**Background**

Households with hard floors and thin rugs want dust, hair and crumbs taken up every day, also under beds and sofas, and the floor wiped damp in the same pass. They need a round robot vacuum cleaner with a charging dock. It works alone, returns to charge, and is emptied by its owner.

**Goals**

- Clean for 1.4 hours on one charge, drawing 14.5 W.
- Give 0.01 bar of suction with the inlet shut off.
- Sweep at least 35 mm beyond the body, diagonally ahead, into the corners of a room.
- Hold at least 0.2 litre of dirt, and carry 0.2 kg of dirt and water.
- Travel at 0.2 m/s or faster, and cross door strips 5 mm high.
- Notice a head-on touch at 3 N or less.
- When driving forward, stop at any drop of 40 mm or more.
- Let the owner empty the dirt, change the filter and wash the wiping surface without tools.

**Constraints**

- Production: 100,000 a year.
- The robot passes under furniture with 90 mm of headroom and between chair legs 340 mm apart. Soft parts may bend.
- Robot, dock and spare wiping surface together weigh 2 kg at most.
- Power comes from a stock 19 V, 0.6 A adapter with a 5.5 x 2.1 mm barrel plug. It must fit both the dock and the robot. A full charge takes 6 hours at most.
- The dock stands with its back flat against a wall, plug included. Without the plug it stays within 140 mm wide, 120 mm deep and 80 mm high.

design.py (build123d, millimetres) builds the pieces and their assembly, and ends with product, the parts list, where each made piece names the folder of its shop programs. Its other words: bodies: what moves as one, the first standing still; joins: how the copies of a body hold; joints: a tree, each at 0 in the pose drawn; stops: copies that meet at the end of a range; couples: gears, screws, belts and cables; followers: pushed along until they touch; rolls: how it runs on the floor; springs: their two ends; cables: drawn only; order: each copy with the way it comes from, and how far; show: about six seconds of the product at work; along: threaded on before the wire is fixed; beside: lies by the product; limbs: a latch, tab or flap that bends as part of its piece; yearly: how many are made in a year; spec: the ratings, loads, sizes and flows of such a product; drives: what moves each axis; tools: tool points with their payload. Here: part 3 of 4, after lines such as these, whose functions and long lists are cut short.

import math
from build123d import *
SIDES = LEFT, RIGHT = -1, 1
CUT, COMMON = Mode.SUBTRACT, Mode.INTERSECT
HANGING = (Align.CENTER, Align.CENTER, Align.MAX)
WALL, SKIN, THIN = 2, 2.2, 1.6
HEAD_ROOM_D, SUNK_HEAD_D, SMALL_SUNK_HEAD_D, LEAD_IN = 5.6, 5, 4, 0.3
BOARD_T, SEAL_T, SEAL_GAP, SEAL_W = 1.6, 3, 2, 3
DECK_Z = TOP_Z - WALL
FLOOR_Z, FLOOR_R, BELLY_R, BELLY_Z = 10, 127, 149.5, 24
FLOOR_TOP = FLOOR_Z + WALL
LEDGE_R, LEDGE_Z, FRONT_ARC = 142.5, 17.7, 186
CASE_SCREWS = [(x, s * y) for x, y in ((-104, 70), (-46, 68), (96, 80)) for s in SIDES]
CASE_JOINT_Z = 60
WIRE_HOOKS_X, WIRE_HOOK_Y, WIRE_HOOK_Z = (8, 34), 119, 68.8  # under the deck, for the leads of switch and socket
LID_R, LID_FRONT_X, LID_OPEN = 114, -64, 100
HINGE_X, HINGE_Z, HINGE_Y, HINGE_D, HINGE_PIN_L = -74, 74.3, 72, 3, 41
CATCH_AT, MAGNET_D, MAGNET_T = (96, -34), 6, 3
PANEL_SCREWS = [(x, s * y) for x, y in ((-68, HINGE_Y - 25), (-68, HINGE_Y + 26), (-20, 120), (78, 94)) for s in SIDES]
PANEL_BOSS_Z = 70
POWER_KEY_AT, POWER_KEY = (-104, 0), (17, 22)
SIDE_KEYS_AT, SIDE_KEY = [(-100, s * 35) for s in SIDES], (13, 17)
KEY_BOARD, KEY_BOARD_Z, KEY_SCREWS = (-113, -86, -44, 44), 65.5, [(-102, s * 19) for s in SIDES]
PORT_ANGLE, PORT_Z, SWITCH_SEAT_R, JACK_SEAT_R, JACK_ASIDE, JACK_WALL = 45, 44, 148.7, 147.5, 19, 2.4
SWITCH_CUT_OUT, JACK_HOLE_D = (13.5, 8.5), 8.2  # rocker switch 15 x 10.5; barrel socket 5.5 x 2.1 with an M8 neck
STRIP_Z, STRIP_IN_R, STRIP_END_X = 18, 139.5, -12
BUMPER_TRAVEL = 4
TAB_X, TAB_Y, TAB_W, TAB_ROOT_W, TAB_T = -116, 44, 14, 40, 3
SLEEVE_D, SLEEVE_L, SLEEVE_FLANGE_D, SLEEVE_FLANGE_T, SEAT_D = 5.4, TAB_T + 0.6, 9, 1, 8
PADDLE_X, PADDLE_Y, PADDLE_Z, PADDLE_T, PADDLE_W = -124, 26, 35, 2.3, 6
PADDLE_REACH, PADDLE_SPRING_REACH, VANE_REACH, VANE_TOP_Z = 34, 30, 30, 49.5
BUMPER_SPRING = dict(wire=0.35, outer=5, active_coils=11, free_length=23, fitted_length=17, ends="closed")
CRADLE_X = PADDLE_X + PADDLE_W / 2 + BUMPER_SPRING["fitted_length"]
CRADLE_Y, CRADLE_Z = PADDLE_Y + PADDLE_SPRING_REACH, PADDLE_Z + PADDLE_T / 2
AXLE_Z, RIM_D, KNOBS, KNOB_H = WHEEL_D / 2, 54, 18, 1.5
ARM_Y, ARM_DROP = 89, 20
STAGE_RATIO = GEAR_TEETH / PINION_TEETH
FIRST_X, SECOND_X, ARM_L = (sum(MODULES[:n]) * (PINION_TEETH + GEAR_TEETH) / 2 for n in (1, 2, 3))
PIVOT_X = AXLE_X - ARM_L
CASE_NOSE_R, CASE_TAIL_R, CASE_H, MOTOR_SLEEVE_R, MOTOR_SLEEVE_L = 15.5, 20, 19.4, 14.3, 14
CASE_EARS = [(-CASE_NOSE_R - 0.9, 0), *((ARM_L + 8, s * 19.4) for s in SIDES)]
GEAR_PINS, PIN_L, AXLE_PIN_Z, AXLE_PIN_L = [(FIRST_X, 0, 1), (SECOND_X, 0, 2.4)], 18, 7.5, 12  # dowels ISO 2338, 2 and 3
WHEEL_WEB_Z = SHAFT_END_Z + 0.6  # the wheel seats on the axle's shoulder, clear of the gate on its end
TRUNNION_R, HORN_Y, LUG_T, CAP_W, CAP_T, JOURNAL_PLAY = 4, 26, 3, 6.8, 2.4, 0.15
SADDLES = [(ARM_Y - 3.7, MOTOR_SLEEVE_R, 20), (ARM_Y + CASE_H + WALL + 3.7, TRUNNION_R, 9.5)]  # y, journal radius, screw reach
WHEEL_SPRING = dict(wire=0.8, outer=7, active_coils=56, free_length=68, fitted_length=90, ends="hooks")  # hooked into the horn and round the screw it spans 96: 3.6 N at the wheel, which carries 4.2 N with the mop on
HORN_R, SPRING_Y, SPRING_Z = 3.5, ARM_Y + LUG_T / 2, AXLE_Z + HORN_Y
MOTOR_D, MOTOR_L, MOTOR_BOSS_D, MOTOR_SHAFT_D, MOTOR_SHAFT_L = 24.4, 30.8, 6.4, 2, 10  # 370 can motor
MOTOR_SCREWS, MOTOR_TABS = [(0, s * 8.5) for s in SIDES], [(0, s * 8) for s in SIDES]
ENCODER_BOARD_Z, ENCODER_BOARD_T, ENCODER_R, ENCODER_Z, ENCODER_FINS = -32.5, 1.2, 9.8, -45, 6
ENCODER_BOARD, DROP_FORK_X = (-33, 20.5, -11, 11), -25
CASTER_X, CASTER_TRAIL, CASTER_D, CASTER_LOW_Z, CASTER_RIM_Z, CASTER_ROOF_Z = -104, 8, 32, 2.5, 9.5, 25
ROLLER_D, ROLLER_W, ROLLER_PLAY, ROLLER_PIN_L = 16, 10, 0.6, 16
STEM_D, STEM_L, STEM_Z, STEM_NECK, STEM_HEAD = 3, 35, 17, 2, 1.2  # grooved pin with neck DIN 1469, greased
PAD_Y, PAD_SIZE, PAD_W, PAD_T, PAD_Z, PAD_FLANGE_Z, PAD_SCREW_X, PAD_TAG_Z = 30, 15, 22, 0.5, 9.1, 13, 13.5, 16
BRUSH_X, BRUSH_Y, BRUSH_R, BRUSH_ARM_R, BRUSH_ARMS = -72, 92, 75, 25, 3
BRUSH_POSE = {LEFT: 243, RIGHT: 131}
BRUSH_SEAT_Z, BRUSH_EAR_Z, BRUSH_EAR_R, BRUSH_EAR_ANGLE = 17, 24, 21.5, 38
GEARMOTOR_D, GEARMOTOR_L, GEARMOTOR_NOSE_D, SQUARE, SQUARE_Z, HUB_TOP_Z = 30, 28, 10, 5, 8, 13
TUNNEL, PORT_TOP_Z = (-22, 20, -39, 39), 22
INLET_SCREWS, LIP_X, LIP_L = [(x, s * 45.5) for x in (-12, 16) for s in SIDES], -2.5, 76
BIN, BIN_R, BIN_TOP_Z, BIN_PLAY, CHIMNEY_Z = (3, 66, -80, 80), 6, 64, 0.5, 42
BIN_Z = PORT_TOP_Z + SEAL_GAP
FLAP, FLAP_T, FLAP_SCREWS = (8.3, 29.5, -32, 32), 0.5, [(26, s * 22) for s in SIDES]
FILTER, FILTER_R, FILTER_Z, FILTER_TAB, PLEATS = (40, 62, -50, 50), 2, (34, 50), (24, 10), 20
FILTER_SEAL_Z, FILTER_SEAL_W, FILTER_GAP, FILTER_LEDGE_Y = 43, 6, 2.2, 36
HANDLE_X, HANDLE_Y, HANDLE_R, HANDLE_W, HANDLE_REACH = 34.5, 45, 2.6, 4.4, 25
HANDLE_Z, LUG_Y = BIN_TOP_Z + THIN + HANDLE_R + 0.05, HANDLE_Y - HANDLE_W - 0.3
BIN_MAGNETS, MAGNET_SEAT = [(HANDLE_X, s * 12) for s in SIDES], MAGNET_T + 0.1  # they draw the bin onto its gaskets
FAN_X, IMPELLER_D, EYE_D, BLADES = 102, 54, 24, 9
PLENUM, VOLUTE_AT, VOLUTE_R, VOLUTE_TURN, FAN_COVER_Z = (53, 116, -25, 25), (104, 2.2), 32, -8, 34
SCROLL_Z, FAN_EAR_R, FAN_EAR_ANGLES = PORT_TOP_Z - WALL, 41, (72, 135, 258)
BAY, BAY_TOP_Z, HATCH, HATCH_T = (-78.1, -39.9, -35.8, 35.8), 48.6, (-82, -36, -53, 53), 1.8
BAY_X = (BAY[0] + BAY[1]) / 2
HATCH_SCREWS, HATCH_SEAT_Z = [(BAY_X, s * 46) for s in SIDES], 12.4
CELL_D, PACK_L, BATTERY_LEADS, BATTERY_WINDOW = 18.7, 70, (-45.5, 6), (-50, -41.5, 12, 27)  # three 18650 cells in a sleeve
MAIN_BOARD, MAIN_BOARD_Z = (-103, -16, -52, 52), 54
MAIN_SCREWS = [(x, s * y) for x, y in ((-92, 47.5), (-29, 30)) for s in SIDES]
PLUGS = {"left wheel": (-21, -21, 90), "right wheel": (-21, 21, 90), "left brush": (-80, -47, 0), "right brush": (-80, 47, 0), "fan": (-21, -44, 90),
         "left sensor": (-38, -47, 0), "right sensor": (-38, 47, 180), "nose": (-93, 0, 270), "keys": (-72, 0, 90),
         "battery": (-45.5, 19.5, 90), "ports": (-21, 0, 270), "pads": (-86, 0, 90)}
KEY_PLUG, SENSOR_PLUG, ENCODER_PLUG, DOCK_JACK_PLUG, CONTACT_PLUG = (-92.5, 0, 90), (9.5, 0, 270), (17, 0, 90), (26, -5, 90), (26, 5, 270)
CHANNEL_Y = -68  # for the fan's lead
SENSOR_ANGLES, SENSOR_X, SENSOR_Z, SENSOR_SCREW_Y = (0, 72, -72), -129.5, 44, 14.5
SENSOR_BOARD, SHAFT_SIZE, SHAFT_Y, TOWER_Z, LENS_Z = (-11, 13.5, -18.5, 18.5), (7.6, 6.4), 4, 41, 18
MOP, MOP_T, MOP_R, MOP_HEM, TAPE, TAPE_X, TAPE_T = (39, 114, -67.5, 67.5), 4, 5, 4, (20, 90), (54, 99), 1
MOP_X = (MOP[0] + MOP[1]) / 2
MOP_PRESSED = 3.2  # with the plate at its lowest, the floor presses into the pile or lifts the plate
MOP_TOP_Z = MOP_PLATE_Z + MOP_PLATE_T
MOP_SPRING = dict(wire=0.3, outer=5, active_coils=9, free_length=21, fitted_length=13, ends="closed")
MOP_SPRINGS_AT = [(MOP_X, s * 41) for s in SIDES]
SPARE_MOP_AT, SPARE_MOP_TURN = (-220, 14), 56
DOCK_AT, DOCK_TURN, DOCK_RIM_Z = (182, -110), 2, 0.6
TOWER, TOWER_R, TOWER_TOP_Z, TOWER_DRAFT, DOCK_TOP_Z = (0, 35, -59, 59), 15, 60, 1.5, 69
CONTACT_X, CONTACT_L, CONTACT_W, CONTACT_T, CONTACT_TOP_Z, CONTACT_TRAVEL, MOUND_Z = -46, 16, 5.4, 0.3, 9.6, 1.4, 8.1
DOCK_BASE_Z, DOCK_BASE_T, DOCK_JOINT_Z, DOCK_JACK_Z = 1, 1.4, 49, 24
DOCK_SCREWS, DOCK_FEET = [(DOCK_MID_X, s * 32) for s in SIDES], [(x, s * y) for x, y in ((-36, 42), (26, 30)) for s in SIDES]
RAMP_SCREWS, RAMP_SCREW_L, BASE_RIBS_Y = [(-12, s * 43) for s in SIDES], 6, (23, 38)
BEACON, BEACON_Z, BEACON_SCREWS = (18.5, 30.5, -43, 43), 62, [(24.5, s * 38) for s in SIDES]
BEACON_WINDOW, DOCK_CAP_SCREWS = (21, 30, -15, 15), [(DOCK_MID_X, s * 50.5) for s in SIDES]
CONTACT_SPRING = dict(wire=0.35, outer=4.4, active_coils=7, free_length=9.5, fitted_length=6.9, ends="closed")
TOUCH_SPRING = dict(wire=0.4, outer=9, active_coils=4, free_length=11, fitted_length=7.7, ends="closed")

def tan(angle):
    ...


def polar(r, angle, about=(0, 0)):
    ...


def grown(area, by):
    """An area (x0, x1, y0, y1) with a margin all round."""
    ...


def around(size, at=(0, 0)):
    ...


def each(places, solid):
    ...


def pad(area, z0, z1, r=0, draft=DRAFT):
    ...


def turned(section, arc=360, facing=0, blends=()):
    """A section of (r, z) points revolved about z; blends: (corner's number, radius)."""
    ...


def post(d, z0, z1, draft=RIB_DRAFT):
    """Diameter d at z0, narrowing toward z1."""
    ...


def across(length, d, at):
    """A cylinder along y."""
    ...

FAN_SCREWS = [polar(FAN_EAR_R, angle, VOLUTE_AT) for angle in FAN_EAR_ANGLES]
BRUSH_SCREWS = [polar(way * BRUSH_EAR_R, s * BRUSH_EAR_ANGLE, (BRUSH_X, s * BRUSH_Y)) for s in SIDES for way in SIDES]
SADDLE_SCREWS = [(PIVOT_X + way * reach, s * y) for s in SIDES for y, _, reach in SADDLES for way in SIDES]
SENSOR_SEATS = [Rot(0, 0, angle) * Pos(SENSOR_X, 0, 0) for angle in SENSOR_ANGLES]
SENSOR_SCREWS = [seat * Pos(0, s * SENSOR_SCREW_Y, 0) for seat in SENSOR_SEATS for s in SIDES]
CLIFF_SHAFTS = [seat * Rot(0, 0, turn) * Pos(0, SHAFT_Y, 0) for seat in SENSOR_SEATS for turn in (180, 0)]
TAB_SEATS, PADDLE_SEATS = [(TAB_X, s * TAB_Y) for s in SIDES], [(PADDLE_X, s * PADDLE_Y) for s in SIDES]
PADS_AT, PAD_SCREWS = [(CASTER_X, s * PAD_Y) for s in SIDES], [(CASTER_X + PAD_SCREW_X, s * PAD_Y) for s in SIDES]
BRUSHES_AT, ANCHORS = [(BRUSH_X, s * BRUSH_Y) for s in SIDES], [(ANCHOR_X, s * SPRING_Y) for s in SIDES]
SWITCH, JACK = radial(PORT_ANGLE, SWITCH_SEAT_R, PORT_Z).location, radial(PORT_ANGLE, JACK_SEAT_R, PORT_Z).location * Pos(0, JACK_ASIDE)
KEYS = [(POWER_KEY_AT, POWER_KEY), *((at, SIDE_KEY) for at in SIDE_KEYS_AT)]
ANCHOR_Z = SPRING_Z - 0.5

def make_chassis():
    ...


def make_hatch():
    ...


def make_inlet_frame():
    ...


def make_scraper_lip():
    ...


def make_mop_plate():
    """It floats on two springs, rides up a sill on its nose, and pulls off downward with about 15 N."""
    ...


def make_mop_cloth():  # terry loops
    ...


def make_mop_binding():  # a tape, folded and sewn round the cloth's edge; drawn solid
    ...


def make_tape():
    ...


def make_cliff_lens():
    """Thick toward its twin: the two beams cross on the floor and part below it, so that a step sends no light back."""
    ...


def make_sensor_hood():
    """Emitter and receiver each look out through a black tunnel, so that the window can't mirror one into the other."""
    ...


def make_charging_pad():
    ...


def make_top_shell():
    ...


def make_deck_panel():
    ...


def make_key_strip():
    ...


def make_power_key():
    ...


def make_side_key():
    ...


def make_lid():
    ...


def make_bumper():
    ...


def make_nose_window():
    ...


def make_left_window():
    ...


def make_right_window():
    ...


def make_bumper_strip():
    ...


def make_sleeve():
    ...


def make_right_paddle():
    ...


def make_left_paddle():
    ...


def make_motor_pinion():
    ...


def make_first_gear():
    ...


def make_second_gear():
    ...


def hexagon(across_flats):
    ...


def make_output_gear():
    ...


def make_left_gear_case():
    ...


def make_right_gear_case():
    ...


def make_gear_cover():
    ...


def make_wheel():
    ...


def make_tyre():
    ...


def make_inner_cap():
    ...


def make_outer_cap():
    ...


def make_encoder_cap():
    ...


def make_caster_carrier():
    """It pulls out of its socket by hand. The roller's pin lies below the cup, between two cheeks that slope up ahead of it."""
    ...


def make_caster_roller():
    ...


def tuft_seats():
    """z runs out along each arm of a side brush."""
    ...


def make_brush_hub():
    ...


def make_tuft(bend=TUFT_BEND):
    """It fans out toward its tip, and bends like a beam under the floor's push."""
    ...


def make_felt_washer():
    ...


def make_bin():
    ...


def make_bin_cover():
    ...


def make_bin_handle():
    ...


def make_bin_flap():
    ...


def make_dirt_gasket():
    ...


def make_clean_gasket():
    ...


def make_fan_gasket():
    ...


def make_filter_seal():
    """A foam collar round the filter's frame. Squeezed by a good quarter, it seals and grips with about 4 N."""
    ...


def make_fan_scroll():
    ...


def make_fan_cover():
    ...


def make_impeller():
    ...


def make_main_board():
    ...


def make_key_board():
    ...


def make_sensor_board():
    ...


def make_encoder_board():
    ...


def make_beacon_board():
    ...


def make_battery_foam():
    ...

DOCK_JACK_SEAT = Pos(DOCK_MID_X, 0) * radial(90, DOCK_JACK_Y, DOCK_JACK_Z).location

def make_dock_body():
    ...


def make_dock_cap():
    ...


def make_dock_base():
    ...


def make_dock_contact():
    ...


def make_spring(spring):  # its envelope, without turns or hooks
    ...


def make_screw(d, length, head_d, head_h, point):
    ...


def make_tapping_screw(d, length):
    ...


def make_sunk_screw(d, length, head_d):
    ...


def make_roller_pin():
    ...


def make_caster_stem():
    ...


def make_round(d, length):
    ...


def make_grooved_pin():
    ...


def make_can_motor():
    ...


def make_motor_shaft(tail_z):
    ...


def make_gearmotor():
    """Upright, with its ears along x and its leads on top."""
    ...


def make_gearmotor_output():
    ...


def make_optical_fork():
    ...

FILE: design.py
PACK_H = CELL_D * (1 + math.sqrt(3) / 2)


def make_battery():
    with BuildPart() as pack:
        with BuildSketch(Plane.XZ):
            with Locations((0, CELL_D / 2)):
                Polygon((-CELL_D / 2, 0), (CELL_D / 2, 0), (0, PACK_H - CELL_D), align=None)
            offset(amount=CELL_D / 2)
        extrude(amount=PACK_L / 2, both=True)
        fillet(pack.faces().filter_by(Axis.Y).edges(), 2)
    return pack.part


def make_filter():
    (x0, x1, y0, y1), (low, top) = FILTER, FILTER_Z
    step = (y1 - y0 - 2) / (2 * PLEATS)
    folds = [(y0 + 1 + k * step, low + 0.5 if k % 2 else top - 3) for k in range(2 * PLEATS + 1)]
    with BuildPart() as cartridge:
        add(pad(FILTER, low, top, FILTER_R, 0))
        add(pad(grown(FILTER, -THIN), low, top, draft=0), mode=CUT)
        with BuildSketch(Plane.YZ.offset(x0 + 1)):
            Polygon(*folds, *[(y, z + 2) for y, z in folds[::-1]], align=None)
        extrude(amount=x1 - x0 - 2)
        with BuildSketch(Plane.YZ.offset(x0)):  # pull tab
            with Locations((0, top)):
                RectangleRounded(FILTER_TAB[0], 2 * FILTER_TAB[1], 4)
        extrude(amount=THIN)
    return cartridge.part


def make_jack():
    with BuildPart() as jack:
        add(turned([(0, -13), (3.25, -13), (3.25, -8), (4, -8), (4, 0), (5, 0), (5, 2), (2.85, 2), (2.85, -7), (1, -7), (1, 0), (0, 0)]))
    return jack.part


def make_jack_nut():
    with BuildPart() as nut:
        extrude(hexagon(13), 4)
        Cylinder(4, 10, mode=CUT)
    return nut.part


def make_switch_housing():
    length, width = SWITCH_CUT_OUT
    with BuildPart() as housing:
        add(pad(around((15, 10.5)), 0, 1.5, 1, 0))
        Box(length - 0.3, width - 0.3, 10.5, align=HANGING)
        with BuildSketch(Plane.XZ):  # snap wedges
            Polygon((length / 2 - 0.2, -0.8), (length / 2 - 0.2, -6.8), (length / 2 + 0.55, -2.4), align=None)
            mirror(about=Plane.YZ)
        extrude(amount=1.9, both=True)
        add(pad(around((length - 2.3, width - 1.7)), -4, 2, draft=0), mode=CUT)
        add(across(width - 0.8, 1.3, (0, 0, 0.75)), mode=CUT)
        with Locations((0, 0, -10.5), (5, 0, -10.5)):
            Box(0.8, 2.8, 6, align=HANGING)
    return housing.part


def make_switch_rocker():
    r = SWITCH_CUT_OUT[0] / 2 - 1.3
    with BuildPart() as rocker:
        with BuildSketch(Plane.XZ):
            with Locations(Location((0, 0.75), 11)):
                Circle(r)
                Polygon((0, 1), (-r, 1 + r * tan(11)), (-r, -2), (r, -2), (r, 1 + r * tan(11)), align=None, mode=COMMON)
        extrude(amount=SWITCH_CUT_OUT[1] / 2 - 1, both=True)
        add(across(SWITCH_CUT_OUT[1] - 0.9, 1.2, (0, 0, 0.75)))
    return rocker.part


def make_foot():
    with BuildPart() as foot:
        add(post(8, 0, -DOCK_BASE_Z, 30))
    return foot.part


# ---------------------------------------------------------------- where things lie
ARM = {s: Plane((PIVOT_X, s * ARM_Y, AXLE_Z), x_dir=(1, 0, 0), z_dir=(0, s, 0)).location for s in SIDES}
BRUSH = {s: Pos(BRUSH_X, s * BRUSH_Y) * Rot(0, 0, BRUSH_POSE[s]) for s in SIDES}
BRUSH_DRIVE = {s: Pos(BRUSH_X, s * BRUSH_Y) * Rot(0, 0, s * BRUSH_EAR_ANGLE) for s in SIDES}
FLIP, ALONG_X, ALONG_Y = Rot(180, 0, 0), Rot(0, 90, 0), Rot(-90, 0, 0)
FAN_MOTOR = Pos(FAN_X, 0, FAN_COVER_Z + WALL) * FLIP
DOCK = Pos(DOCK_AT) * Rot(0, 0, DOCK_TURN)
DOCK_JACK = DOCK * DOCK_JACK_SEAT
SPARE = Pos(*SPARE_MOP_AT, TAPE_T + MOP_T) * Rot(0, 0, SPARE_MOP_TURN) * FLIP * Pos(-MOP_X, 0, 0)
ENCODER = Pos(0, 0, ENCODER_BOARD_Z) * FLIP
BUMPER_FORKS = [(PADDLE_X + VANE_REACH, s * PADDLE_Y) for s in SIDES]
SLEEVES = [(*at, LEDGE_Z) for at in TAB_SEATS] + [(*at, PADDLE_Z - 0.15) for at in PADDLE_SEATS]
CONTACTS = [DOCK * Pos(CONTACT_X, s * PAD_Y) for s in SIDES]
SPRING_X = PIVOT_X + HORN_R


def at_z(places, z):
    return [(place if isinstance(place, Location) else Pos(place)) * Pos(0, 0, z) for place in places]


def from_below(places, z):
    return [place * FLIP for place in at_z(places, z)]


def on_arms(*places):
    return [ARM[s] * place for s in SIDES for place in places or [Location()]]


if __name__ == "__main__":
    screw, long_screw, small_screw = make_tapping_screw(2.6, 8), make_tapping_screw(2.6, 10), make_tapping_screw(2.2, 6.5)
    motor, motor_screw, fork, magnet = make_can_motor(), make_screw(2, 4, 4, 1.6, 0.24), make_optical_fork(), make_round(MAGNET_D, MAGNET_T)
    tape, jack, nut = make_tape(), make_jack(), make_jack_nut()
    assembly = Compound(children=[
        Location() * make_chassis(),  # Chassis-1
        Location() * make_top_shell(),  # Top shell-1
        *each(from_below(CASE_SCREWS, CASE_JOINT_Z - WALL), screw),  # Case screw
        Location() * make_deck_panel(),  # Deck panel-1
        *each(from_below(PANEL_SCREWS, PANEL_BOSS_Z - 1.8), screw),  # Panel screw
        Location() * make_key_strip(),  # Key strip-1
        Pos(*POWER_KEY_AT, DECK_Z) * make_power_key(),  # Power key-1
        *each(at_z(SIDE_KEYS_AT, DECK_Z), make_side_key()),  # Side key
        Pos(0, 0, KEY_BOARD_Z) * make_key_board(),  # Key board-1
        *each(at_z([at for at, _ in KEYS], KEY_BOARD_Z + BOARD_T), make_spring(TOUCH_SPRING)),  # Touch spring
        *each(from_below(KEY_SCREWS, KEY_BOARD_Z), screw),  # Key board screw
        Location() * make_lid(),  # Lid-1
        *each([(*CATCH_AT, DECK_Z - MAGNET_T), (*CATCH_AT, DECK_Z - 2 * MAGNET_T - 0.3)], magnet),  # Lid magnet
        SWITCH * make_switch_housing(),  # Master switch-1
        SWITCH * make_switch_rocker(),  # Switch rocker-1
        *each([JACK, DOCK_JACK], jack),  # Charging socket
        *each(at_z([JACK, DOCK_JACK], -4 - JACK_WALL - 0.08), nut),  # Socket nut
        Location() * make_bumper(),  # Bumper-1
        Location() * make_bumper_strip(),  # Bumper strip-1
        Location() * make_nose_window(),  # Nose window-1
        Location() * make_left_window(),  # Left window-1
        Location() * make_right_window(),  # Right window-1
        Pos(*PADDLE_SEATS[0], PADDLE_Z) * make_left_paddle(),  # Left paddle-1
        Pos(*PADDLE_SEATS[1], PADDLE_Z) * make_right_paddle(),  # Right paddle-1
        *each([Pos(PADDLE_X + PADDLE_W / 2, s * CRADLE_Y, CRADLE_Z) * ALONG_X for s in SIDES], make_spring(BUMPER_SPRING)),  # Bumper spring
        *each(SLEEVES, make_sleeve()),  # Sleeve
        *each(at_z(SLEEVES, SLEEVE_L + SLEEVE_FLANGE_T), long_screw),  # Sleeve screw
        ARM[LEFT] * make_left_gear_case(),  # Left gear case-1
        ARM[RIGHT] * make_right_gear_case(),  # Right gear case-1
        *each(on_arms(), make_gear_cover()),  # Gear cover
        *each(on_arms(*at_z(CASE_EARS, CASE_H + WALL)), small_screw),  # Gear case screw
        *each(on_arms(), motor),  # Wheel motor
        *each(on_arms(), make_motor_shaft(ENCODER_Z - 1)),  # Wheel motor shaft

        *each(on_arms(*at_z(MOTOR_SCREWS, WALL)) + [FAN_MOTOR * place for place in at_z(MOTOR_SCREWS, WALL)], motor_screw),  # Motor screw
        *each(on_arms(), make_motor_pinion()),  # Motor pinion
        *each(on_arms(Pos(FIRST_X, 0)), make_first_gear()),  # First gear
        *each(on_arms(Pos(SECOND_X, 0)), make_second_gear()),  # Second gear
        *each(on_arms(Pos(ARM_L, 0)), make_output_gear()),  # Output gear
        *each(on_arms(*map(Pos, GEAR_PINS)), make_round(2, PIN_L)),  # Gear pin
        *each(on_arms(Pos(ARM_L, 0, AXLE_PIN_Z)), make_round(3, AXLE_PIN_L)),  # Axle pin
        *each(on_arms(Pos(ARM_L, 0)), make_wheel()),  # Wheel
        *each(on_arms(Pos(ARM_L, 0)), make_tyre()),  # Tyre
        *each(on_arms(Pos(ARM_L, 0, WHEEL_WEB_Z + WALL)), screw),  # Wheel screw
        *each(on_arms(ENCODER), make_encoder_board()),  # Encoder board
        *each(on_arms(ENCODER * Pos(-ENCODER_R, 0, ENCODER_BOARD_T)), fork),  # Encoder fork
        *each(on_arms(ENCODER * Pos(DROP_FORK_X, 0, ENCODER_BOARD_T)), fork),  # Drop fork
        *each(on_arms(), make_encoder_cap()),  # Encoder cap
        *each([(PIVOT_X, s * SADDLES[0][0], AXLE_Z) for s in SIDES], make_inner_cap()),  # Inner cap
        *each([(PIVOT_X, s * SADDLES[1][0], AXLE_Z) for s in SIDES], make_outer_cap()),  # Outer cap
        *each(at_z(SADDLE_SCREWS, AXLE_Z + CAP_T), screw),  # Cap screw
        *each([Pos(SPRING_X, s * SPRING_Y, SPRING_Z) * ALONG_X for s in SIDES], make_spring(WHEEL_SPRING)),  # Wheel spring
        *each(at_z(ANCHORS, ANCHOR_Z + 1), screw),  # Anchor screw
        Pos(CASTER_X, 0) * make_caster_carrier(),  # Caster carrier-1
        Pos(CASTER_X + CASTER_TRAIL, 0, ROLLER_D / 2) * ALONG_Y * make_caster_roller(),  # Caster roller-1
        Pos(CASTER_X + CASTER_TRAIL, -ROLLER_PIN_L / 2, ROLLER_D / 2) * ALONG_Y * make_roller_pin(),  # Roller pin-1
        Pos(CASTER_X, 0, STEM_Z) * make_caster_stem(),  # Caster stem-1
        *each(BRUSH_DRIVE.values(), make_gearmotor()),  # Brush motor
        *each(BRUSH.values(), make_gearmotor_output()),  # Brush shaft
        *each(at_z(BRUSH_SCREWS, BRUSH_EAR_Z + WALL), screw),  # Brush motor screw
        *each(BRUSH.values(), make_brush_hub()),  # Brush hub
        *each([BRUSH[s] * seat for s in SIDES for seat in tuft_seats()], make_tuft()),  # Bristle tuft
        *each(at_z(BRUSHES_AT, HUB_TOP_Z), make_felt_washer()),  # Felt washer
        *each(from_below(BRUSHES_AT, SQUARE_Z - WALL), screw),  # Brush screw
        Location() * make_inlet_frame(),  # Inlet frame-1
        Pos(LIP_X, 0) * make_scraper_lip(),  # Scraper lip-1
        *each(from_below(INLET_SCREWS, FLOOR_Z - WALL), make_sunk_screw(2.6, 8, SUNK_HEAD_D)),  # Inlet screw
        Pos(0, 0, PORT_TOP_Z) * make_dirt_gasket(),  # Dirt gasket-1
        Pos(0, 0, PORT_TOP_Z) * make_clean_gasket(),  # Clean gasket-1
        Location() * make_bin(),  # Bin-1
        Pos(0, 0, CHIMNEY_Z) * make_bin_flap(),  # Bin flap-1
        *each(at_z(FLAP_SCREWS, CHIMNEY_Z + 0.8 * FLAP_T), small_screw),  # Flap screw
        *each(at_z(BIN_MAGNETS, BIN_Z + 0.1) + at_z(BIN_MAGNETS, BIN_Z - MAGNET_SEAT), magnet),  # Bin magnet
        Location() * make_filter(),  # Filter-1
        Pos(0, 0, FILTER_SEAL_Z) * make_filter_seal(),  # Filter seal-1
        Location() * make_bin_cover(),  # Bin cover-1
        Pos(HANDLE_X, 0, HANDLE_Z) * make_bin_handle(),  # Bin handle-1
        *each([Pos(HANDLE_X, s * (HANDLE_Y + HANDLE_W / 2 + 0.2), HANDLE_Z) * Rot(-90 * s, 0, 0) for s in SIDES], make_grooved_pin()),  # Handle pin
        Pos(0, 0, SCROLL_Z - SEAL_GAP) * make_fan_gasket(),  # Fan gasket-1
        Location() * make_fan_scroll(),  # Fan scroll-1
        Location() * make_fan_cover(),  # Fan cover-1
        FAN_MOTOR * motor,  # Fan motor-1
        FAN_MOTOR * make_motor_shaft(ENCODER_BOARD_Z),  # Fan motor shaft-1
        Pos(FAN_X, 0) * make_impeller(),  # Impeller-1
        *each(at_z(FAN_SCREWS, FAN_COVER_Z + WALL), make_tapping_screw(2.6, 22)),  # Fan screw
        Pos(BAY_X, 0, FLOOR_Z + HATCH_T) * make_battery(),  # Battery-1
        Pos(BAY_X, 0, BAY_TOP_Z - SEAL_T) * make_battery_foam(),  # Battery foam-1
        Location() * make_hatch(),  # Battery hatch-1
        *each(from_below(HATCH_SCREWS, HATCH_SEAT_Z), screw),  # Hatch screw
        Pos(0, 0, MAIN_BOARD_Z) * make_main_board(),  # Main board-1
        *each(from_below(BUMPER_FORKS, MAIN_BOARD_Z), fork),  # Bumper fork
        *each(at_z(MAIN_SCREWS, MAIN_BOARD_Z + BOARD_T), screw),  # Main board screw
        *each(at_z(SENSOR_SEATS, SENSOR_Z), make_sensor_board()),  # Sensor board
        *each(at_z(SENSOR_SEATS, SENSOR_Z + BOARD_T), make_sensor_hood()),  # Sensor hood
        *each(at_z(SENSOR_SCREWS, SENSOR_Z + BOARD_T + WALL), long_screw),  # Sensor screw
        *each(at_z(CLIFF_SHAFTS, LENS_Z), make_cliff_lens()),  # Cliff lens
        *each(at_z(PADS_AT, PAD_Z), make_charging_pad()),  # Charging pad
        *each(from_below(PAD_SCREWS, PAD_FLANGE_Z), screw),  # Pad screw
        Location() * make_mop_plate(),  # Mop plate-1
        *each(at_z(MOP_SPRINGS_AT, MOP_TOP_Z), make_spring(MOP_SPRING)),  # Mop spring
        *each([(x, 0, MOP_PRESSED + TAPE_T) for x in TAPE_X], tape),  # Hook tape
        *each([place * Pos(x, 0, z) for place, z in ((Location(), MOP_PRESSED), (SPARE, MOP_T)) for x in TAPE_X], tape),  # Loop tape
        *each([Location(), SPARE], make_mop_cloth()),  # Mop cloth
        *each([Location(), SPARE], make_mop_binding()),  # Mop binding
        DOCK * make_dock_body(),  # Dock body-1
        DOCK * make_dock_cap(),  # Dock cap-1
        *each([DOCK * place for place in from_below(DOCK_CAP_SCREWS, TOWER_TOP_Z - THIN)], screw),  # Dock cap screw
        DOCK * make_dock_base(),  # Dock base-1
        *each([DOCK * place for place in from_below(DOCK_SCREWS, DOCK_JOINT_Z - WALL)], screw),  # Dock screw
        *each([DOCK * place for place in from_below(RAMP_SCREWS, DOCK_BASE_Z)], make_sunk_screw(2.2, RAMP_SCREW_L, SMALL_SUNK_HEAD_D)),  # Ramp screw
        *each([DOCK * place for place in at_z(DOCK_FEET, DOCK_BASE_Z)], make_foot()),  # Dock foot
        *each(CONTACTS, make_dock_contact()),  # Dock contact
        *each(at_z(CONTACTS, DOCK_BASE_Z + DOCK_BASE_T), make_spring(CONTACT_SPRING)),  # Contact spring
        DOCK * Pos(0, 0, BEACON_Z) * make_beacon_board(),  # Beacon board-1
        *each([DOCK * place for place in at_z(BEACON_SCREWS, BEACON_Z + BOARD_T)], screw),  # Beacon screw
    ])


# ---------------------------------------------------------------- the product
X, Y, UP, DOWN, AHEAD = [1, 0, 0], [0, 1, 0], [0, 0, 1], [0, 0, -1], [-1, 0, 0]
HANDS = [(1, LEFT, "left"), (2, RIGHT, "right")]
GLOSS, BLACK, WHITE, BLUE_GLASS = "#161618 plastic", "black plastic", "white plastic", "#145a86 plastic"


def copies(name, last, first=1):
    return [f"{name}-{n}" for n in range(first, last + 1)]


def share(name, n, count=1):
    """The copies of a piece that belong to side n."""
    return copies(name, n * count, (n - 1) * count + 1)


def point(place, x=0, y=0, z=0):
    return list((place * Pos(x, y, z)).position)


def made(name, material, finish, **more):
    return {name: {"folder": name.lower().replace(" ", "_"), "material": material, "finish": finish, **more}}


def bought(names, what, **more):
    return {name: {"bought": what, **more} for name in names}


def put(names, way=None, travel=30):
    return {"put": [names] if isinstance(names, str) else names, **({"from": list(way), "travel": travel} if way else {})}


def group(name, steps, way=None, travel=90):
    return [{"group": name, "steps": steps}, put("@" + name, way, travel)]


WHEEL_MOTOR = "small brushed DC motor 370, shaft knurled at both ends, 12 V, 5600 rpm, 0.6 A stalled"
FAN_MOTOR_NAME = "small brushed DC motor 370, knurled shaft, 12 V 0.8 A, 18000 rpm"
GEARMOTOR = "side brush gear motor 30 mm, 12 V 0.1 A, 40:1, 150 rpm"
MOTOR_THREADS = [{"male": False, "d": 2, "pitch": 0.4, "from": [x, y, 0], "to": [x, y, -3]} for x, y in MOTOR_SCREWS]

pieces = {
    **made("Chassis", "ABS", BLACK), **made("Top shell", "ABS", GLOSS), **made("Deck panel", "ABS", "#2a292b plastic"), **made("Lid", "ABS", "#2a292b plastic"),
    **made("Key strip", "PC", "#262426 plastic"), **made("Power key", "PC", WHITE), **made("Side key", "PC", "#55555a plastic"),
    **made("Bumper", "ABS", GLOSS), **made("Bumper strip", "ABS", "#2a292b plastic"),
    **made("Nose window", "PC", BLUE_GLASS), **made("Left window", "PC", BLUE_GLASS), **made("Right window", "PC", BLUE_GLASS),
    **made("Left paddle", "acetal (POM)", BLACK), **made("Right paddle", "acetal (POM)", BLACK), **made("Sleeve", "PA6", WHITE),
    **made("Left gear case", "acetal (POM)", BLACK), **made("Right gear case", "acetal (POM)", BLACK), **made("Gear cover", "acetal (POM)", BLACK),
    **made("Motor pinion", "acetal (POM)", WHITE), **made("First gear", "PA6", WHITE), **made("Second gear", "acetal (POM)", WHITE), **made("Output gear", "PA6", WHITE),
    **made("Wheel", "ABS", BLACK), **made("Tyre", "rubber NR", "black rubber"), **made("Encoder cap", "acetal (POM)", BLACK),
    **made("Inner cap", "PA6", BLACK), **made("Outer cap", "PA6", BLACK),
    **made("Caster carrier", "acetal (POM)", BLACK), **made("Caster roller", "PA6", WHITE),
    **made("Brush hub", "TPU", "#1f4fa8 plastic"), **made("Felt washer", "felt", "grey felt"),
    **made("Inlet frame", "ABS", BLACK), **made("Scraper lip", "rubber EPDM", "grey rubber"),
    **made("Bin", "ABS", "clear"), **made("Bin cover", "ABS", "clear"), **made("Bin handle", "ABS", "#1f4fa8 plastic"), **made("Bin flap", "silicone", "white rubber", flexible=True),
    **made("Dirt gasket", "foam", "black foam"), **made("Clean gasket", "foam", "black foam"), **made("Fan gasket", "foam", "black foam"), **made("Filter seal", "foam", "black foam"),
    **made("Fan scroll", "ABS", BLACK), **made("Fan cover", "ABS", BLACK), **made("Impeller", "acetal (POM)", WHITE),
    **made("Battery hatch", "ABS", BLACK), **made("Battery foam", "foam", "black foam"), **made("Cliff lens", "PC", "clear"), **made("Sensor hood", "ABS", BLACK), **made("Charging pad", "brass C260", "nickel"),
    **made("Mop plate", "ABS", BLACK), **made("Mop cloth", "fabric", "#7cc8ee fabric"),
    **made("Main board", "FR4", "green"), **made("Key board", "FR4", "green"), **made("Sensor board", "FR4", "blue"), **made("Encoder board", "FR4", "green"), **made("Beacon board", "FR4", "green"),
    **made("Wheel spring", "stainless steel 304", "steel"), **made("Bumper spring", "stainless steel 304", "steel"), **made("Mop spring", "stainless steel 304", "steel"),
    **made("Touch spring", "spring steel", "nickel"), **made("Contact spring", "stainless steel 304", "steel"),
    **made("Dock body", "ABS", GLOSS), **made("Dock cap", "PC", "#262426 plastic"), **made("Dock base", "ABS", BLACK), **made("Dock contact", "brass C260", "nickel"),
    **bought(["Case screw", "Panel screw", "Key board screw", "Wheel screw", "Cap screw", "Anchor screw", "Brush motor screw", "Brush screw", "Dock cap screw",
              "Hatch screw", "Main board screw", "Pad screw", "Dock screw", "Beacon screw"], "TAPPING 2.6x8"),
    **bought(["Sleeve screw", "Sensor screw"], "TAPPING 2.6x10"), **bought(["Fan screw"], "TAPPING 2.6x22"), **bought(["Gear case screw", "Flap screw"], "TAPPING 2.2x6.5"), **bought(["Motor screw"], "ISO7045 M2x4"),  # motor screws carry a patch of thread lock
    **bought(["Gear pin"], f"ISO2338 2x{PIN_L}"), **bought(["Axle pin"], f"ISO2338 3x{AXLE_PIN_L}"),
    **bought(["Roller pin"], f"knurled pin 2 x {ROLLER_PIN_L}", material="stainless steel 304", finish="steel", grams=0.4),
    **bought(["Inlet screw"], "countersunk thread-forming screw for plastics 2.6 x 8", material="steel", finish="zinc steel", grams=0.3,
             threads=[{"male": True, "d": 2.6, "pitch": -1.15, "from": [0, 0, -1.2], "to": [0, 0, -8]}]),
    **bought(["Ramp screw"], f"countersunk thread-forming screw for plastics 2.2 x {RAMP_SCREW_L}", material="steel", finish="zinc steel", grams=0.2,
             threads=[{"male": True, "d": 2.2, "pitch": -1, "from": [0, 0, -0.9], "to": [0, 0, -RAMP_SCREW_L]}]),
    **bought(["Caster stem"], f"grooved pin with neck {STEM_D} x {STEM_L}, steel, DIN 1469", material="mild steel", finish="zinc steel", grams=1.9),
    **bought(["Handle pin"], "grooved pin 2 x 8, round head, steel, ISO 8746", material="mild steel", finish="zinc steel", grams=0.25),
    **bought(["Lid magnet", "Bin magnet"], f"MAGNET {MAGNET_D}x{MAGNET_T}"), **bought(["Dock foot"], "FOOT 8x1"),
    **bought(["Charging socket"], "JACK 5.5x2.1"), **bought(["Socket nut"], "ISO4035 M8x1"),
    **bought(["Wheel motor"], WHEEL_MOTOR, material="steel", finish="zinc steel", grams=50, threads=MOTOR_THREADS),
    **bought(["Wheel motor shaft"], WHEEL_MOTOR, material="steel", finish="steel", grams=1.4),
    **bought(["Fan motor"], FAN_MOTOR_NAME, material="steel", finish="zinc steel", grams=52, threads=MOTOR_THREADS),
    **bought(["Fan motor shaft"], FAN_MOTOR_NAME, material="steel", finish="steel", grams=1.1),
    **bought(["Brush motor"], GEARMOTOR, material="acetal (POM)", finish="#e8c23a plastic", grams=38),
    **bought(["Brush shaft"], GEARMOTOR, material="acetal (POM)", finish=WHITE, grams=1),
    **bought(["Bristle tuft"], "nylon bristle tuft, 0.2 mm filament", material="PA6", finish=BLACK, grams=0.4),
    **bought(["Encoder fork", "Drop fork", "Bumper fork"], "slotted optical sensor ITR9608", material="PC", finish=BLACK, grams=0.6),
    **bought(["Master switch"], "rectangular rocker switch 15 x 10.5, cut-out 13.5 x 8.5, 1-pole, 3 A", material="pa66", finish=BLACK, grams=1.4),
    **bought(["Switch rocker"], "rectangular rocker switch 15 x 10.5, cut-out 13.5 x 8.5, 1-pole, 3 A", material="pa66", finish=BLACK, grams=0.5),
    **bought(["Battery"], "lithium battery pack 3S 18650, 11.1 V 2000 mAh, with protection board and thermistor", material="PVC", finish="#2a62c9 plastic", grams=145),
    **bought(["Filter"], "pleated paper air filter in frame with mesh and pull tab, 100 x 22 x 16", material="ABS", finish=WHITE, grams=9),
    **bought(["Mop binding"], "polyester binding tape 12 mm", material="fabric", finish="#7cc8ee fabric", grams=1),
    **bought(["Hook tape", "Loop tape"], "hook-and-loop tape 20 mm", material="fabric", finish="white fabric", grams=0.7),
}

bodies = {
    "chassis": ["Chassis-1"],
    "lid": ["Lid-1", "Lid magnet-1"],
    "bumper": ["Bumper-1", "Bumper strip-1", "Nose window-1", "Left window-1", "Right window-1"],
    "caster": ["Caster carrier-1", "Roller pin-1", "Caster stem-1"],
    "roller": ["Caster roller-1"],
    "fan": ["Fan motor shaft-1", "Impeller-1"],
    "bin": ["Bin-1", "Bin flap-1", "Filter-1", "Filter seal-1", "Bin cover-1", *copies("Handle pin", 2), *copies("Flap screw", 2), *copies("Bin magnet", 2)],
    "handle": ["Bin handle-1"],
    "rocker": ["Switch rocker-1"],
    "mop": ["Mop plate-1", "Mop cloth-1", "Mop binding-1", *copies("Hook tape", 2), *copies("Loop tape", 2)],
}
# The cloth hangs on its hook tapes and peels off
joins = [
    ["Key strip-1", "Top shell-1", "glue"], ["Power key-1", "Key strip-1", "glue"], *([key, "Key strip-1", "glue"] for key in copies("Side key", 2)),
    *([spring, "Key board-1", "solder"] for spring in copies("Touch spring", 3)), ["Lid magnet-1", "Lid-1", "glue"], ["Lid magnet-2", "Top shell-1", "glue"],
    ["Master switch-1", "Top shell-1", "snap"], ["Bumper strip-1", "Bumper-1", "weld"], *([window, "Bumper-1", "glue"] for window in bodies["bumper"][2:]),
    ["Caster stem-1", "Caster carrier-1", "press"], ["Caster stem-1", "Chassis-1", "snap"], ["Mop plate-1", "Chassis-1", "snap"], ["Filter seal-1", "Filter-1", "glue"], ["Filter seal-1", "Bin-1", "press"],
    ["Roller pin-1", "Caster carrier-1", "press"], ["Scraper lip-1", "Inlet frame-1", "glue"], ["Impeller-1", "Fan motor shaft-1", "press"],
    ["Dirt gasket-1", "Chassis-1", "glue"], ["Fan gasket-1", "Chassis-1", "glue"], ["Clean gasket-1", "Fan scroll-1", "glue"], ["Battery foam-1", "Chassis-1", "glue"],
    ["Bin cover-1", "Bin-1", "snap"], *([magnet, "Bin-1", "glue"] for magnet in copies("Bin magnet", 2)),
    *([magnet, "Top shell-1", "glue"] for magnet in copies("Bin magnet", 4, 3)), *([pin, "Bin cover-1", "press"] for pin in copies("Handle pin", 2)),
    *([lens, "Chassis-1", "glue"] for lens in copies("Cliff lens", len(CLIFF_SHAFTS))), *([fork, "Main board-1", "solder"] for fork in copies("Bumper fork", 2)),
    *([tape, "Mop plate-1", "glue"] for tape in copies("Hook tape", 2)), *([tape, f"Mop cloth-{n}", "sew"] for n in (1, 2) for tape in share("Loop tape", n, 2)),
    *([f"Mop binding-{n}", f"Mop cloth-{n}", "sew"] for n in (1, 2)), *([foot, "Dock base-1", "glue"] for foot in copies("Dock foot", len(DOCK_FEET))),
]


def hinge(name, on, at, axis, **more):
    return {"name": name, "type": "hinge", "on": on, "moves": name, "at": list(at), "axis": axis, **more}


def slide(name, on, at, axis, travel, **more):
    return {**hinge(name, on, at, axis, range=[0, travel], **more), "type": "slide"}


joints = [
    hinge("lid", "chassis", (HINGE_X, 0, HINGE_Z), [0, -1, 0], range=[0, LID_OPEN], holds_by="hand"),
    # The bumper also rocks 1.3 degrees in its two slots, as far as a hook's post, so that a glancing hit frees one fork only
    slide("bumper", "chassis", (TAB_X, 0, STRIP_Z), X, BUMPER_TRAVEL),
    hinge("caster", "chassis", (CASTER_X, 0, CASTER_ROOF_Z), UP),
    hinge("roller", "caster", (CASTER_X + CASTER_TRAIL, 0, ROLLER_D / 2), Y),
    slide("mop", "chassis", (MOP_X, 0, FLOOR_Z), UP, FLOOR_Z - MOP_TOP_Z),
    hinge("fan", "chassis", (FAN_X, 0, FAN_COVER_Z), DOWN),
    # Seated, the bin is held by two pairs of magnets with about 13 N, against 4 N of its gaskets; "hand" holds it on the way out
    slide("bin", "chassis", (HANDLE_X, 0, BIN_Z), UP, 60, comes_out=True, holds_by="hand", after={"lid": LID_OPEN}),
    hinge("handle", "bin", (HANDLE_X, 0, HANDLE_Z), [0, -1, 0], range=[0, 180], holds_by="hand", after={"lid": LID_OPEN}),
    hinge("rocker", "chassis", point(SWITCH, z=0.75), [*polar(1, PORT_ANGLE - 90), 0], range=[0, 22], holds_by=["Switch rocker-1", "Master switch-1"]),
]
stops = [
    *({"joint": "lid", "at": end, "between": ["Lid-1", "Top shell-1"]} for end in (0, LID_OPEN)),
    *({"joint": "mop", "at": end, "between": ["Mop plate-1", "Chassis-1"]} for end in (0, FLOOR_Z - MOP_TOP_Z)),
    *({"joint": "bumper", "at": end, "between": ["Bumper strip-1", "Sleeve-1"]} for end in (0, BUMPER_TRAVEL)),
]
drives = [{"joint": "fan", "by": ["Fan motor-1", "Fan motor shaft-1"], "rated": 0.0036, "peak": 0.027, "speed": 91800}]
couples, followers, springs, modules, brushes = [], [], [], [], []

for n, s, hand in HANDS:
    arm, wheel, brush, paddle, contact = (f"{hand} {part}" for part in ("arm", "wheel", "brush", "paddle", "contact"))
    case, lever, out, inward = f"{hand.title()} gear case-1", f"{hand.title()} paddle-1", [0, s, 0], [0, -s, 0]
    pins, forks = [*share("Gear pin", n, 2), f"Axle pin-{n}"], [f"Encoder fork-{n}", f"Drop fork-{n}"]
    bodies |= {
        arm: [case, f"Gear cover-{n}", f"Wheel motor-{n}", f"Encoder board-{n}", *forks, *pins, *share("Gear case screw", n, 3), *share("Motor screw", n, 2)],
        wheel: [f"{part}-{n}" for part in ("Output gear", "Wheel", "Tyre", "Wheel screw")],
        f"{hand} second gear": [f"Second gear-{n}"], f"{hand} first gear": [f"First gear-{n}"],
        f"{hand} rotor": [f"{part}-{n}" for part in ("Wheel motor shaft", "Motor pinion", "Encoder cap")],
        brush: [*(f"{part}-{n}" for part in ("Brush shaft", "Brush hub", "Felt washer", "Brush screw")), *share("Bristle tuft", n, BRUSH_ARMS)],
        paddle: [lever], contact: [f"Dock contact-{n}"],
    }
    joins += [*([pin, case, "press"] for pin in pins), [f"Tyre-{n}", f"Wheel-{n}", "press"], [f"Motor pinion-{n}", f"Wheel motor shaft-{n}", "press"],
              [f"Encoder cap-{n}", f"Wheel motor shaft-{n}", "press"], [f"Encoder board-{n}", f"Wheel motor-{n}", "solder"], *([fork, f"Encoder board-{n}", "solder"] for fork in forks),
              *([tuft, f"Brush hub-{n}", "overmould"] for tuft in share("Bristle tuft", n, BRUSH_ARMS))]
    joints += [
        hinge(arm, "chassis", point(ARM[s]), Y, range=[0, ARM_DROP], lifted=True),
        *(hinge(name, arm, point(ARM[s], x), [0, -1, 0]) for name, x in ((wheel, ARM_L), (f"{hand} second gear", SECOND_X), (f"{hand} first gear", FIRST_X), (f"{hand} rotor", 0))),
        hinge(brush, "chassis", (BRUSH_X, s * BRUSH_Y, HUB_TOP_Z), [0, 0, s]),
        hinge(paddle, "chassis", (PADDLE_X, s * PADDLE_Y, PADDLE_Z), [0, 0, -s], range=[0, 7]),
        slide(contact, "chassis", point(CONTACTS[n - 1], z=MOUND_Z), DOWN, CONTACT_TRAVEL),
    ]
    stops += [*({"joint": arm, "at": end, "between": [case, "Chassis-1"]} for end in (0, ARM_DROP)),
              {"joint": contact, "at": 0, "between": [f"Dock contact-{n}", "Dock body-1"]}, {"joint": contact, "at": CONTACT_TRAVEL, "between": [f"Dock contact-{n}", "Dock base-1"]}]
    couples += [{"follows": follower, "drive": drive, "ratio": -STAGE_RATIO, "between": [f"{a}-{n}", f"{b}-{n}"]} for follower, drive, a, b in (
        (f"{hand} second gear", wheel, "Second gear", "Output gear"), (f"{hand} first gear", f"{hand} second gear", "First gear", "Second gear"),
        (f"{hand} rotor", f"{hand} first gear", "Motor pinion", "First gear"))]
    followers += [{"joint": paddle, "between": [lever, "Bumper-1"], "toward": -1}]
    drives += [{"joint": wheel, "by": [f"Wheel motor-{n}", f"Wheel motor shaft-{n}"], "rated": 0.09, "peak": 0.45, "speed": 460},
               {"joint": brush, "by": [f"Brush motor-{n}", f"Brush shaft-{n}"], "rated": 0.025, "peak": 0.09, "speed": 830}]
    springs += [
        {"copy": f"Wheel spring-{n}", "from": [arm, [SPRING_X, s * SPRING_Y, SPRING_Z]], "to": ["chassis", [SPRING_X + WHEEL_SPRING["fitted_length"], s * SPRING_Y, SPRING_Z]]},
        {"copy": f"Bumper spring-{n}", "from": [paddle, [PADDLE_X + PADDLE_W / 2, s * CRADLE_Y, CRADLE_Z]], "to": ["chassis", [CRADLE_X, s * CRADLE_Y, CRADLE_Z]]},
        {"copy": f"Mop spring-{n}", "from": ["mop", [*MOP_SPRINGS_AT[n - 1], MOP_TOP_Z]], "to": ["chassis", [*MOP_SPRINGS_AT[n - 1], MOP_TOP_Z + MOP_SPRING["fitted_length"]]]},
        {"copy": f"Contact spring-{n}", "from": ["chassis", point(CONTACTS[n - 1], z=DOCK_BASE_Z + DOCK_BASE_T)], "to": [contact, point(CONTACTS[n - 1], z=CONTACT_TOP_Z - CONTACT_T)]},
    ]
    modules += group(f"{hand} module", [
        put(case), put(pins, out), put([f"Wheel motor-{n}", f"Wheel motor shaft-{n}"], inward), put(share("Motor screw", n, 2), out),
        *(put(f"{part}-{n}", out) for part in ("Motor pinion", "First gear", "Second gear", "Output gear", "Gear cover")), put(share("Gear case screw", n, 3), out),
        *group(f"{hand} encoder", [put(f"Encoder board-{n}"), put(forks, inward)], inward, 30), put(f"Encoder cap-{n}", inward),
        *group(f"{hand} road wheel", [put(f"Wheel-{n}"), put(f"Tyre-{n}", out)], out, 30), put(f"Wheel screw-{n}", out)], UP)
    # The hub is injection moulded over its tufts
    brushes += group(f"{hand} side brush", [put(share("Bristle tuft", n, BRUSH_ARMS)), {"put": [f"Brush hub-{n}"], "in_place": "poured"}, put(f"Felt washer-{n}", UP)], DOWN, 30)

PORT_OUT, DOCK_OUT = [*polar(1, PORT_ANGLE), 0], [*polar(1, DOCK_TURN + 90), 0]
order = [
    put("Chassis-1"), put(copies("Cliff lens", len(CLIFF_SHAFTS)), DOWN), put(copies("Charging pad", 2), DOWN), put(copies("Pad screw", 2), DOWN),
    *group("inlet", [put("Inlet frame-1"), put("Scraper lip-1", UP)], DOWN), put(copies("Inlet screw", 4), DOWN),
    *modules, put(copies("Inner cap", 2) + copies("Outer cap", 2), UP, 60), put(copies("Cap screw", 8), UP, 60), put(copies("Anchor screw", 2), UP), put(copies("Wheel spring", 2), UP),
    *(put([f"Brush motor-{n}", f"Brush shaft-{n}"], UP, 60) for n in (1, 2)), put(copies("Brush motor screw", 4), UP, 60),
    put(["Fan gasket-1", "Dirt gasket-1"], UP, 60),
    *group("fan unit", [put("Fan cover-1"), put(["Fan motor-1", "Fan motor shaft-1"], UP), put(copies("Motor screw", 6, 5), DOWN), put("Impeller-1", DOWN),
                        put("Fan scroll-1", DOWN), put("Clean gasket-1", UP)], UP), put(copies("Fan screw", 3), UP, 60),
    put(["Left paddle-1", "Right paddle-1"], UP), put(copies("Sleeve", 4, 3), UP), put(copies("Sleeve screw", 4, 3), UP),
    put(copies("Sensor board", 3), UP), put(copies("Sensor hood", 3), UP), put(copies("Sensor screw", 6), UP),
    *group("front", [put("Bumper-1"), put("Nose window-1", X), put("Left window-1", Y), put("Right window-1", [0, -1, 0]), put("Bumper strip-1", DOWN)], AHEAD, 160),
    put(copies("Sleeve", 2), UP, 70), put(copies("Sleeve screw", 2), UP, 70), put(copies("Bumper spring", 2), UP, 50),
    *group("controller", [put("Main board-1"), put(copies("Bumper fork", 2), DOWN)], UP, 50), put(copies("Main board screw", 4), UP),
    *group("top", [
        put("Top shell-1"), put(["Lid magnet-2", *copies("Bin magnet", 4, 3)], UP, 60), put(["Master switch-1", "Switch rocker-1"], PORT_OUT), put("Charging socket-1", PORT_OUT), put("Socket nut-1", [-v for v in PORT_OUT], 15),
        *group("dust bin", [put("Bin-1"), put(copies("Bin magnet", 2), DOWN), put("Bin flap-1", UP), put(copies("Flap screw", 2), UP),
                            *group("cartridge", [put("Filter-1"), put("Filter seal-1", DOWN)], UP, 50),
                            *group("bin top", [put("Bin cover-1"), put("Bin handle-1", UP), *(put(f"Handle pin-{n}", [0, s, 0]) for n, s, _ in HANDS)], UP, 30)], UP),
        *group("flap lid", [put("Lid-1"), put("Lid magnet-1", DOWN)], UP, 30), put("Deck panel-1", UP), put(copies("Panel screw", len(PANEL_SCREWS)), DOWN, 60),
        *group("keys", [put("Key strip-1"), put(["Power key-1", *copies("Side key", 2)], DOWN)], UP, 30),
        *group("touch board", [put("Key board-1"), put(copies("Touch spring", 3), UP)], DOWN, 60), put(copies("Key board screw", 2), DOWN, 60)], UP),
    put(copies("Case screw", 6), DOWN, 70),
    put("Battery foam-1", DOWN, 60), put("Battery-1", DOWN, 60), put("Battery hatch-1", DOWN), put(copies("Hatch screw", 2), DOWN),
    *brushes, put(copies("Brush screw", 2), DOWN),
    *group("swivel", [put("Caster carrier-1"), put("Caster stem-1", UP), put("Caster roller-1", DOWN), put("Roller pin-1", Y)], DOWN, 60),
    *group("mop holder", [put("Mop plate-1"), put(copies("Mop spring", 2), UP), put(copies("Hook tape", 2), DOWN)], DOWN, 30),
    *(step for n, way in ((1, UP), (2, DOWN)) for step in group(f"mop {n}", [
        put(f"Mop cloth-{n}"), put(f"Mop binding-{n}", way), put(share("Loop tape", n, 2), way)], [-v for v in way], 30)),
    *group("dock", [put("Dock body-1"), put("Beacon board-1", UP), put(copies("Beacon screw", 2), UP), put("Dock cap-1", UP), put(copies("Dock cap screw", 2), DOWN, 70),
                    put("Charging socket-2", DOCK_OUT), put("Socket nut-2", [-v for v in DOCK_OUT], 14), put(copies("Dock contact", 2), DOWN), put(copies("Contact spring", 2), DOWN), put("Dock base-1", DOWN, 60), put(copies("Dock screw", 2), DOWN, 60),
                    put(copies("Ramp screw", 2), DOWN), put(copies("Dock foot", len(DOCK_FEET)), DOWN)], X, 150),
]

WIRE_D, CORE_D, BEND = 1.1, 0.9, 3.6  # wires of 24 and 28 AWG; bend radius in diameters
RED, YELLOW = "#c0281e plastic", "yellow plastic"
WIRE_COLOURS = RED, BLACK, YELLOW, WHITE, "blue plastic", "green plastic"
PLUG_PITCH, POWER_PLUG_PITCH, SIDE_PLUG_Z = 2, 2.5, BOARD_T + 2.5
PLUG_Z, LOW_RUN_Z, HIGH_RUN_Z, RISER_X, LOOP_X = MAIN_BOARD_Z + BOARD_T, FLOOR_TOP + 1.4, 67, -3.5, -5


def cable(d, corners, finish, on="chassis", carried=0):
    """A cable through rounded corners; its first few corners ride on the body named."""
    corners = [Vector(*corner) for corner in corners]
    ways = [(b - a).normalized() for a, b in zip(corners, corners[1:])]
    through = [[on, list(corners[0]), list(ways[0])]]
    for n, (corner, before, after) in enumerate(zip(corners[1:], ways, ways[1:]), 1):
        setback, body = BEND * d * tan(before.get_angle(after) / 2), on if n <= carried else "chassis"
        through += [[body, list(corner - before * setback), list(before)], [body, list(corner + after * setback), list(after)]]
    return {"d": d, "finish": finish, "through": [*through, ["chassis", list(corners[-1]), list(ways[-1])]]}


def pin_at(socket, k, pins=2, pitch=PLUG_PITCH):
    """Where a socket's pin k + 1 lies on its board."""
    return polar((k - (pins - 1) / 2) * pitch, socket[2], socket)


def row(socket, board=Location(), pitch=PLUG_PITCH):
    """The step from one pin of a socket to the next."""
    return Vector(*point(board, *polar(pitch, socket[2]))) - board.position

def harness(corners, first_row, name, spread, d=CORE_D, cores=5, pitch=PLUG_PITCH, **more):
    """Wires side by side, to a socket of the main board: each joins two pins of the same number."""
    shifts = [first_row, *[Vector(*spread)] * (len(corners) - 2), row(PLUGS[name], pitch=pitch)]
    return [cable(d, [Vector(*corner) + shift * (k - (cores - 1) / 2) for corner, shift in zip(corners, shifts)], colour, **more)
            for k, colour in enumerate(WIRE_COLOURS[:cores])]


def leads(starts, run, name, spread=(WIRE_D, 0, WIRE_D), colours=WIRE_COLOURS, pitch=PLUG_PITCH):
    """Wires from single terminals: side by side along the run, then down to the pins of a socket in their order."""
    wires = []
    for k, (start, colour) in enumerate(zip(starts, colours)):
        shift, pin = Vector(*spread) * (k - (len(starts) - 1) / 2), pin_at(PLUGS[name], k, len(starts), pitch)
        wires.append(cable(WIRE_D, [*start, *(Vector(*corner) + shift for corner in run), (*pin, HIGH_RUN_Z + shift.Z), (*pin, PLUG_Z)], colour))
    return wires


def above(name, *heights):
    return [(*PLUGS[name][:2], z) for z in heights]


# Rails: 11.1 V, 1.3 A running and 2.3 A with both wheels stalled, from the battery (BT1) through the 3 A fuse F1 and the master switch (J2); 3.3 V, 0.3 A, from converter U1;
#   19 V, 0.4 A, from the socket (J2) or the charging pads (J4), each through its own diode, to the charger U5: 0.5 A, 12.55 V, with a timer and the pack's thermistor (BT1).
#   It runs on the 19 V alone, so it also charges a flat pack, and with the master switch off. In the dock, 19 V from its socket feeds the contacts through a fuse.
#   The dock's socket lead ends in a JST XH plug (J1 of the beacon board) and its contact lead in a JST PH plug (J2), so that the two can't change places
# Wheel motors (0.6 A stalled), encoders and drop forks: bridges U3 and U4, limited to 1 A, and two inputs each; a six-core cable each, J5 and J6.
# Brush motors (0.1 A, 0.36 A stalled) and fan (0.8 A, 4 A stalled): each has a transistor, a shunt that the controller reads and a resettable fuse; two wires each, J7, J8 and J11.
#   The controller slows the fan until its shunt shows 0.8 A on average.
# Cliff sensors and receivers: analogue and digital inputs, a five-core cable each, J9, J10 and J12. Keys: I2C, five cores, J13.
# Bumper forks: on the main board. The lamps of all forks are switched off at rest. The master switch cuts all drives.
# Each lead ends in a keyed JST plug; the wires are drawn into the sockets without its housing
sensor_z, key_z, hook_z = SENSOR_Z + BOARD_T, KEY_BOARD_Z + SIDE_PLUG_Z, WIRE_HOOK_Z + 2.5
cables = [
    # Battery and key leads lie in a loop, so that they can be unplugged with the pack out or the top lifted.
    *harness([(*BATTERY_LEADS, 32.6), *((x, y, 42) for x, y in (BATTERY_LEADS, (-49.4, -6), (-49.4, -30), (-41.3, -30), (-41.3, 6))), *above("battery", 42, MAIN_BOARD_Z)],
             Vector(0, PLUG_PITCH), "battery", (0, 0.6, 1.2), WIRE_D, 3, POWER_PLUG_PITCH),
    *harness([(*KEY_PLUG[:2], key_z), (-82, 0, key_z), (-76, 0, 72), (-42, 0, 72), (-42, 0, 65.3), *above("keys", 65.3, PLUG_Z)], row(KEY_PLUG), "keys", row(KEY_PLUG)),
    *harness([*((SENSOR_X + SENSOR_PLUG[0], 0, z) for z in (sensor_z, 62.5)), (-111, 0, 62.5), (-106, 0, MAIN_BOARD_Z + SIDE_PLUG_Z), *above("nose", MAIN_BOARD_Z + SIDE_PLUG_Z)],
             row(SENSOR_PLUG), "nose", row(SENSOR_PLUG)),
    *leads([[point(FAN_MOTOR, x, y, -MOTOR_L - 2.5), point(FAN_MOTOR, x - 16, y, -MOTOR_L - 2.5)] for x, y in MOTOR_TABS],
           [(78, -45, 55), (82, CHANNEL_Y, LOW_RUN_Z), (RISER_X, CHANNEL_Y, LOW_RUN_Z), (RISER_X, CHANNEL_Y, HIGH_RUN_Z)], "fan"),
    # The leads of switch and socket are hooked into the top shell. Their free end is 230 long, and hangs in a loop ahead of the bin well; it is plugged in with the top lifted.
    *leads([*([point(SWITCH, x, 0, z) for z in (-16, -27)] for x in (0, 5)), *([point(JACK, x, 0, z) for z in (-13, -28)] for x in (-2, 2))],
           [(84, 78, 62), (74, 102, 62.5), (46, WIRE_HOOK_Y, hook_z), *((LOOP_X, y, z) for y, z in ((WIRE_HOOK_Y, hook_z), (28, hook_z), (28, 30), (0, 30), (0, HIGH_RUN_Z)))],
           "ports", (WIRE_D, -WIRE_D, WIRE_D), (RED, RED, YELLOW, BLACK), POWER_PLUG_PITCH),
]
for n, s, hand in HANDS:
    seat, wheel_row = SENSOR_SEATS[n], row(ENCODER_PLUG, ARM[s] * ENCODER)
    cables += [
        # The wheel's cable leaves its arm along the pivot, where it only twists.
        *harness([*(point(ARM[s], x, 0, z) for x, z in ((ENCODER_PLUG[0], ENCODER_BOARD_Z - ENCODER_BOARD_T), (ENCODER_PLUG[0], -50), (0, -50), (0, -77))),
                  (-11, s * 12, 43), (-11, s * 12, HIGH_RUN_Z + 3), *above(f"{hand} wheel", HIGH_RUN_Z + 3, PLUG_Z)], wheel_row, f"{hand} wheel", (0, 1, s), cores=6, on=f"{hand} arm", carried=2),
        *harness([*(point(seat, SENSOR_PLUG[0], 0, z) for z in (sensor_z, HIGH_RUN_Z - 1)), *above(f"{hand} sensor", HIGH_RUN_Z - 1, PLUG_Z)],
                 row(SENSOR_PLUG, seat), f"{hand} sensor", row(PLUGS[f"{hand} sensor"])),
        # On the right motor the red and black wires change tabs, so that both brushes sweep inward.
        *leads([[point(BRUSH_DRIVE[s], x, y, BRUSH_SEAT_Z + GEARMOTOR_L + 2.2)] for x, y in MOTOR_TABS[::-s]],
               [(-99.5, s * 58, 48), (-99.5, s * 58, HIGH_RUN_Z), (-99.5, PLUGS[f"{hand} brush"][1], HIGH_RUN_Z)], f"{hand} brush"),
    ]
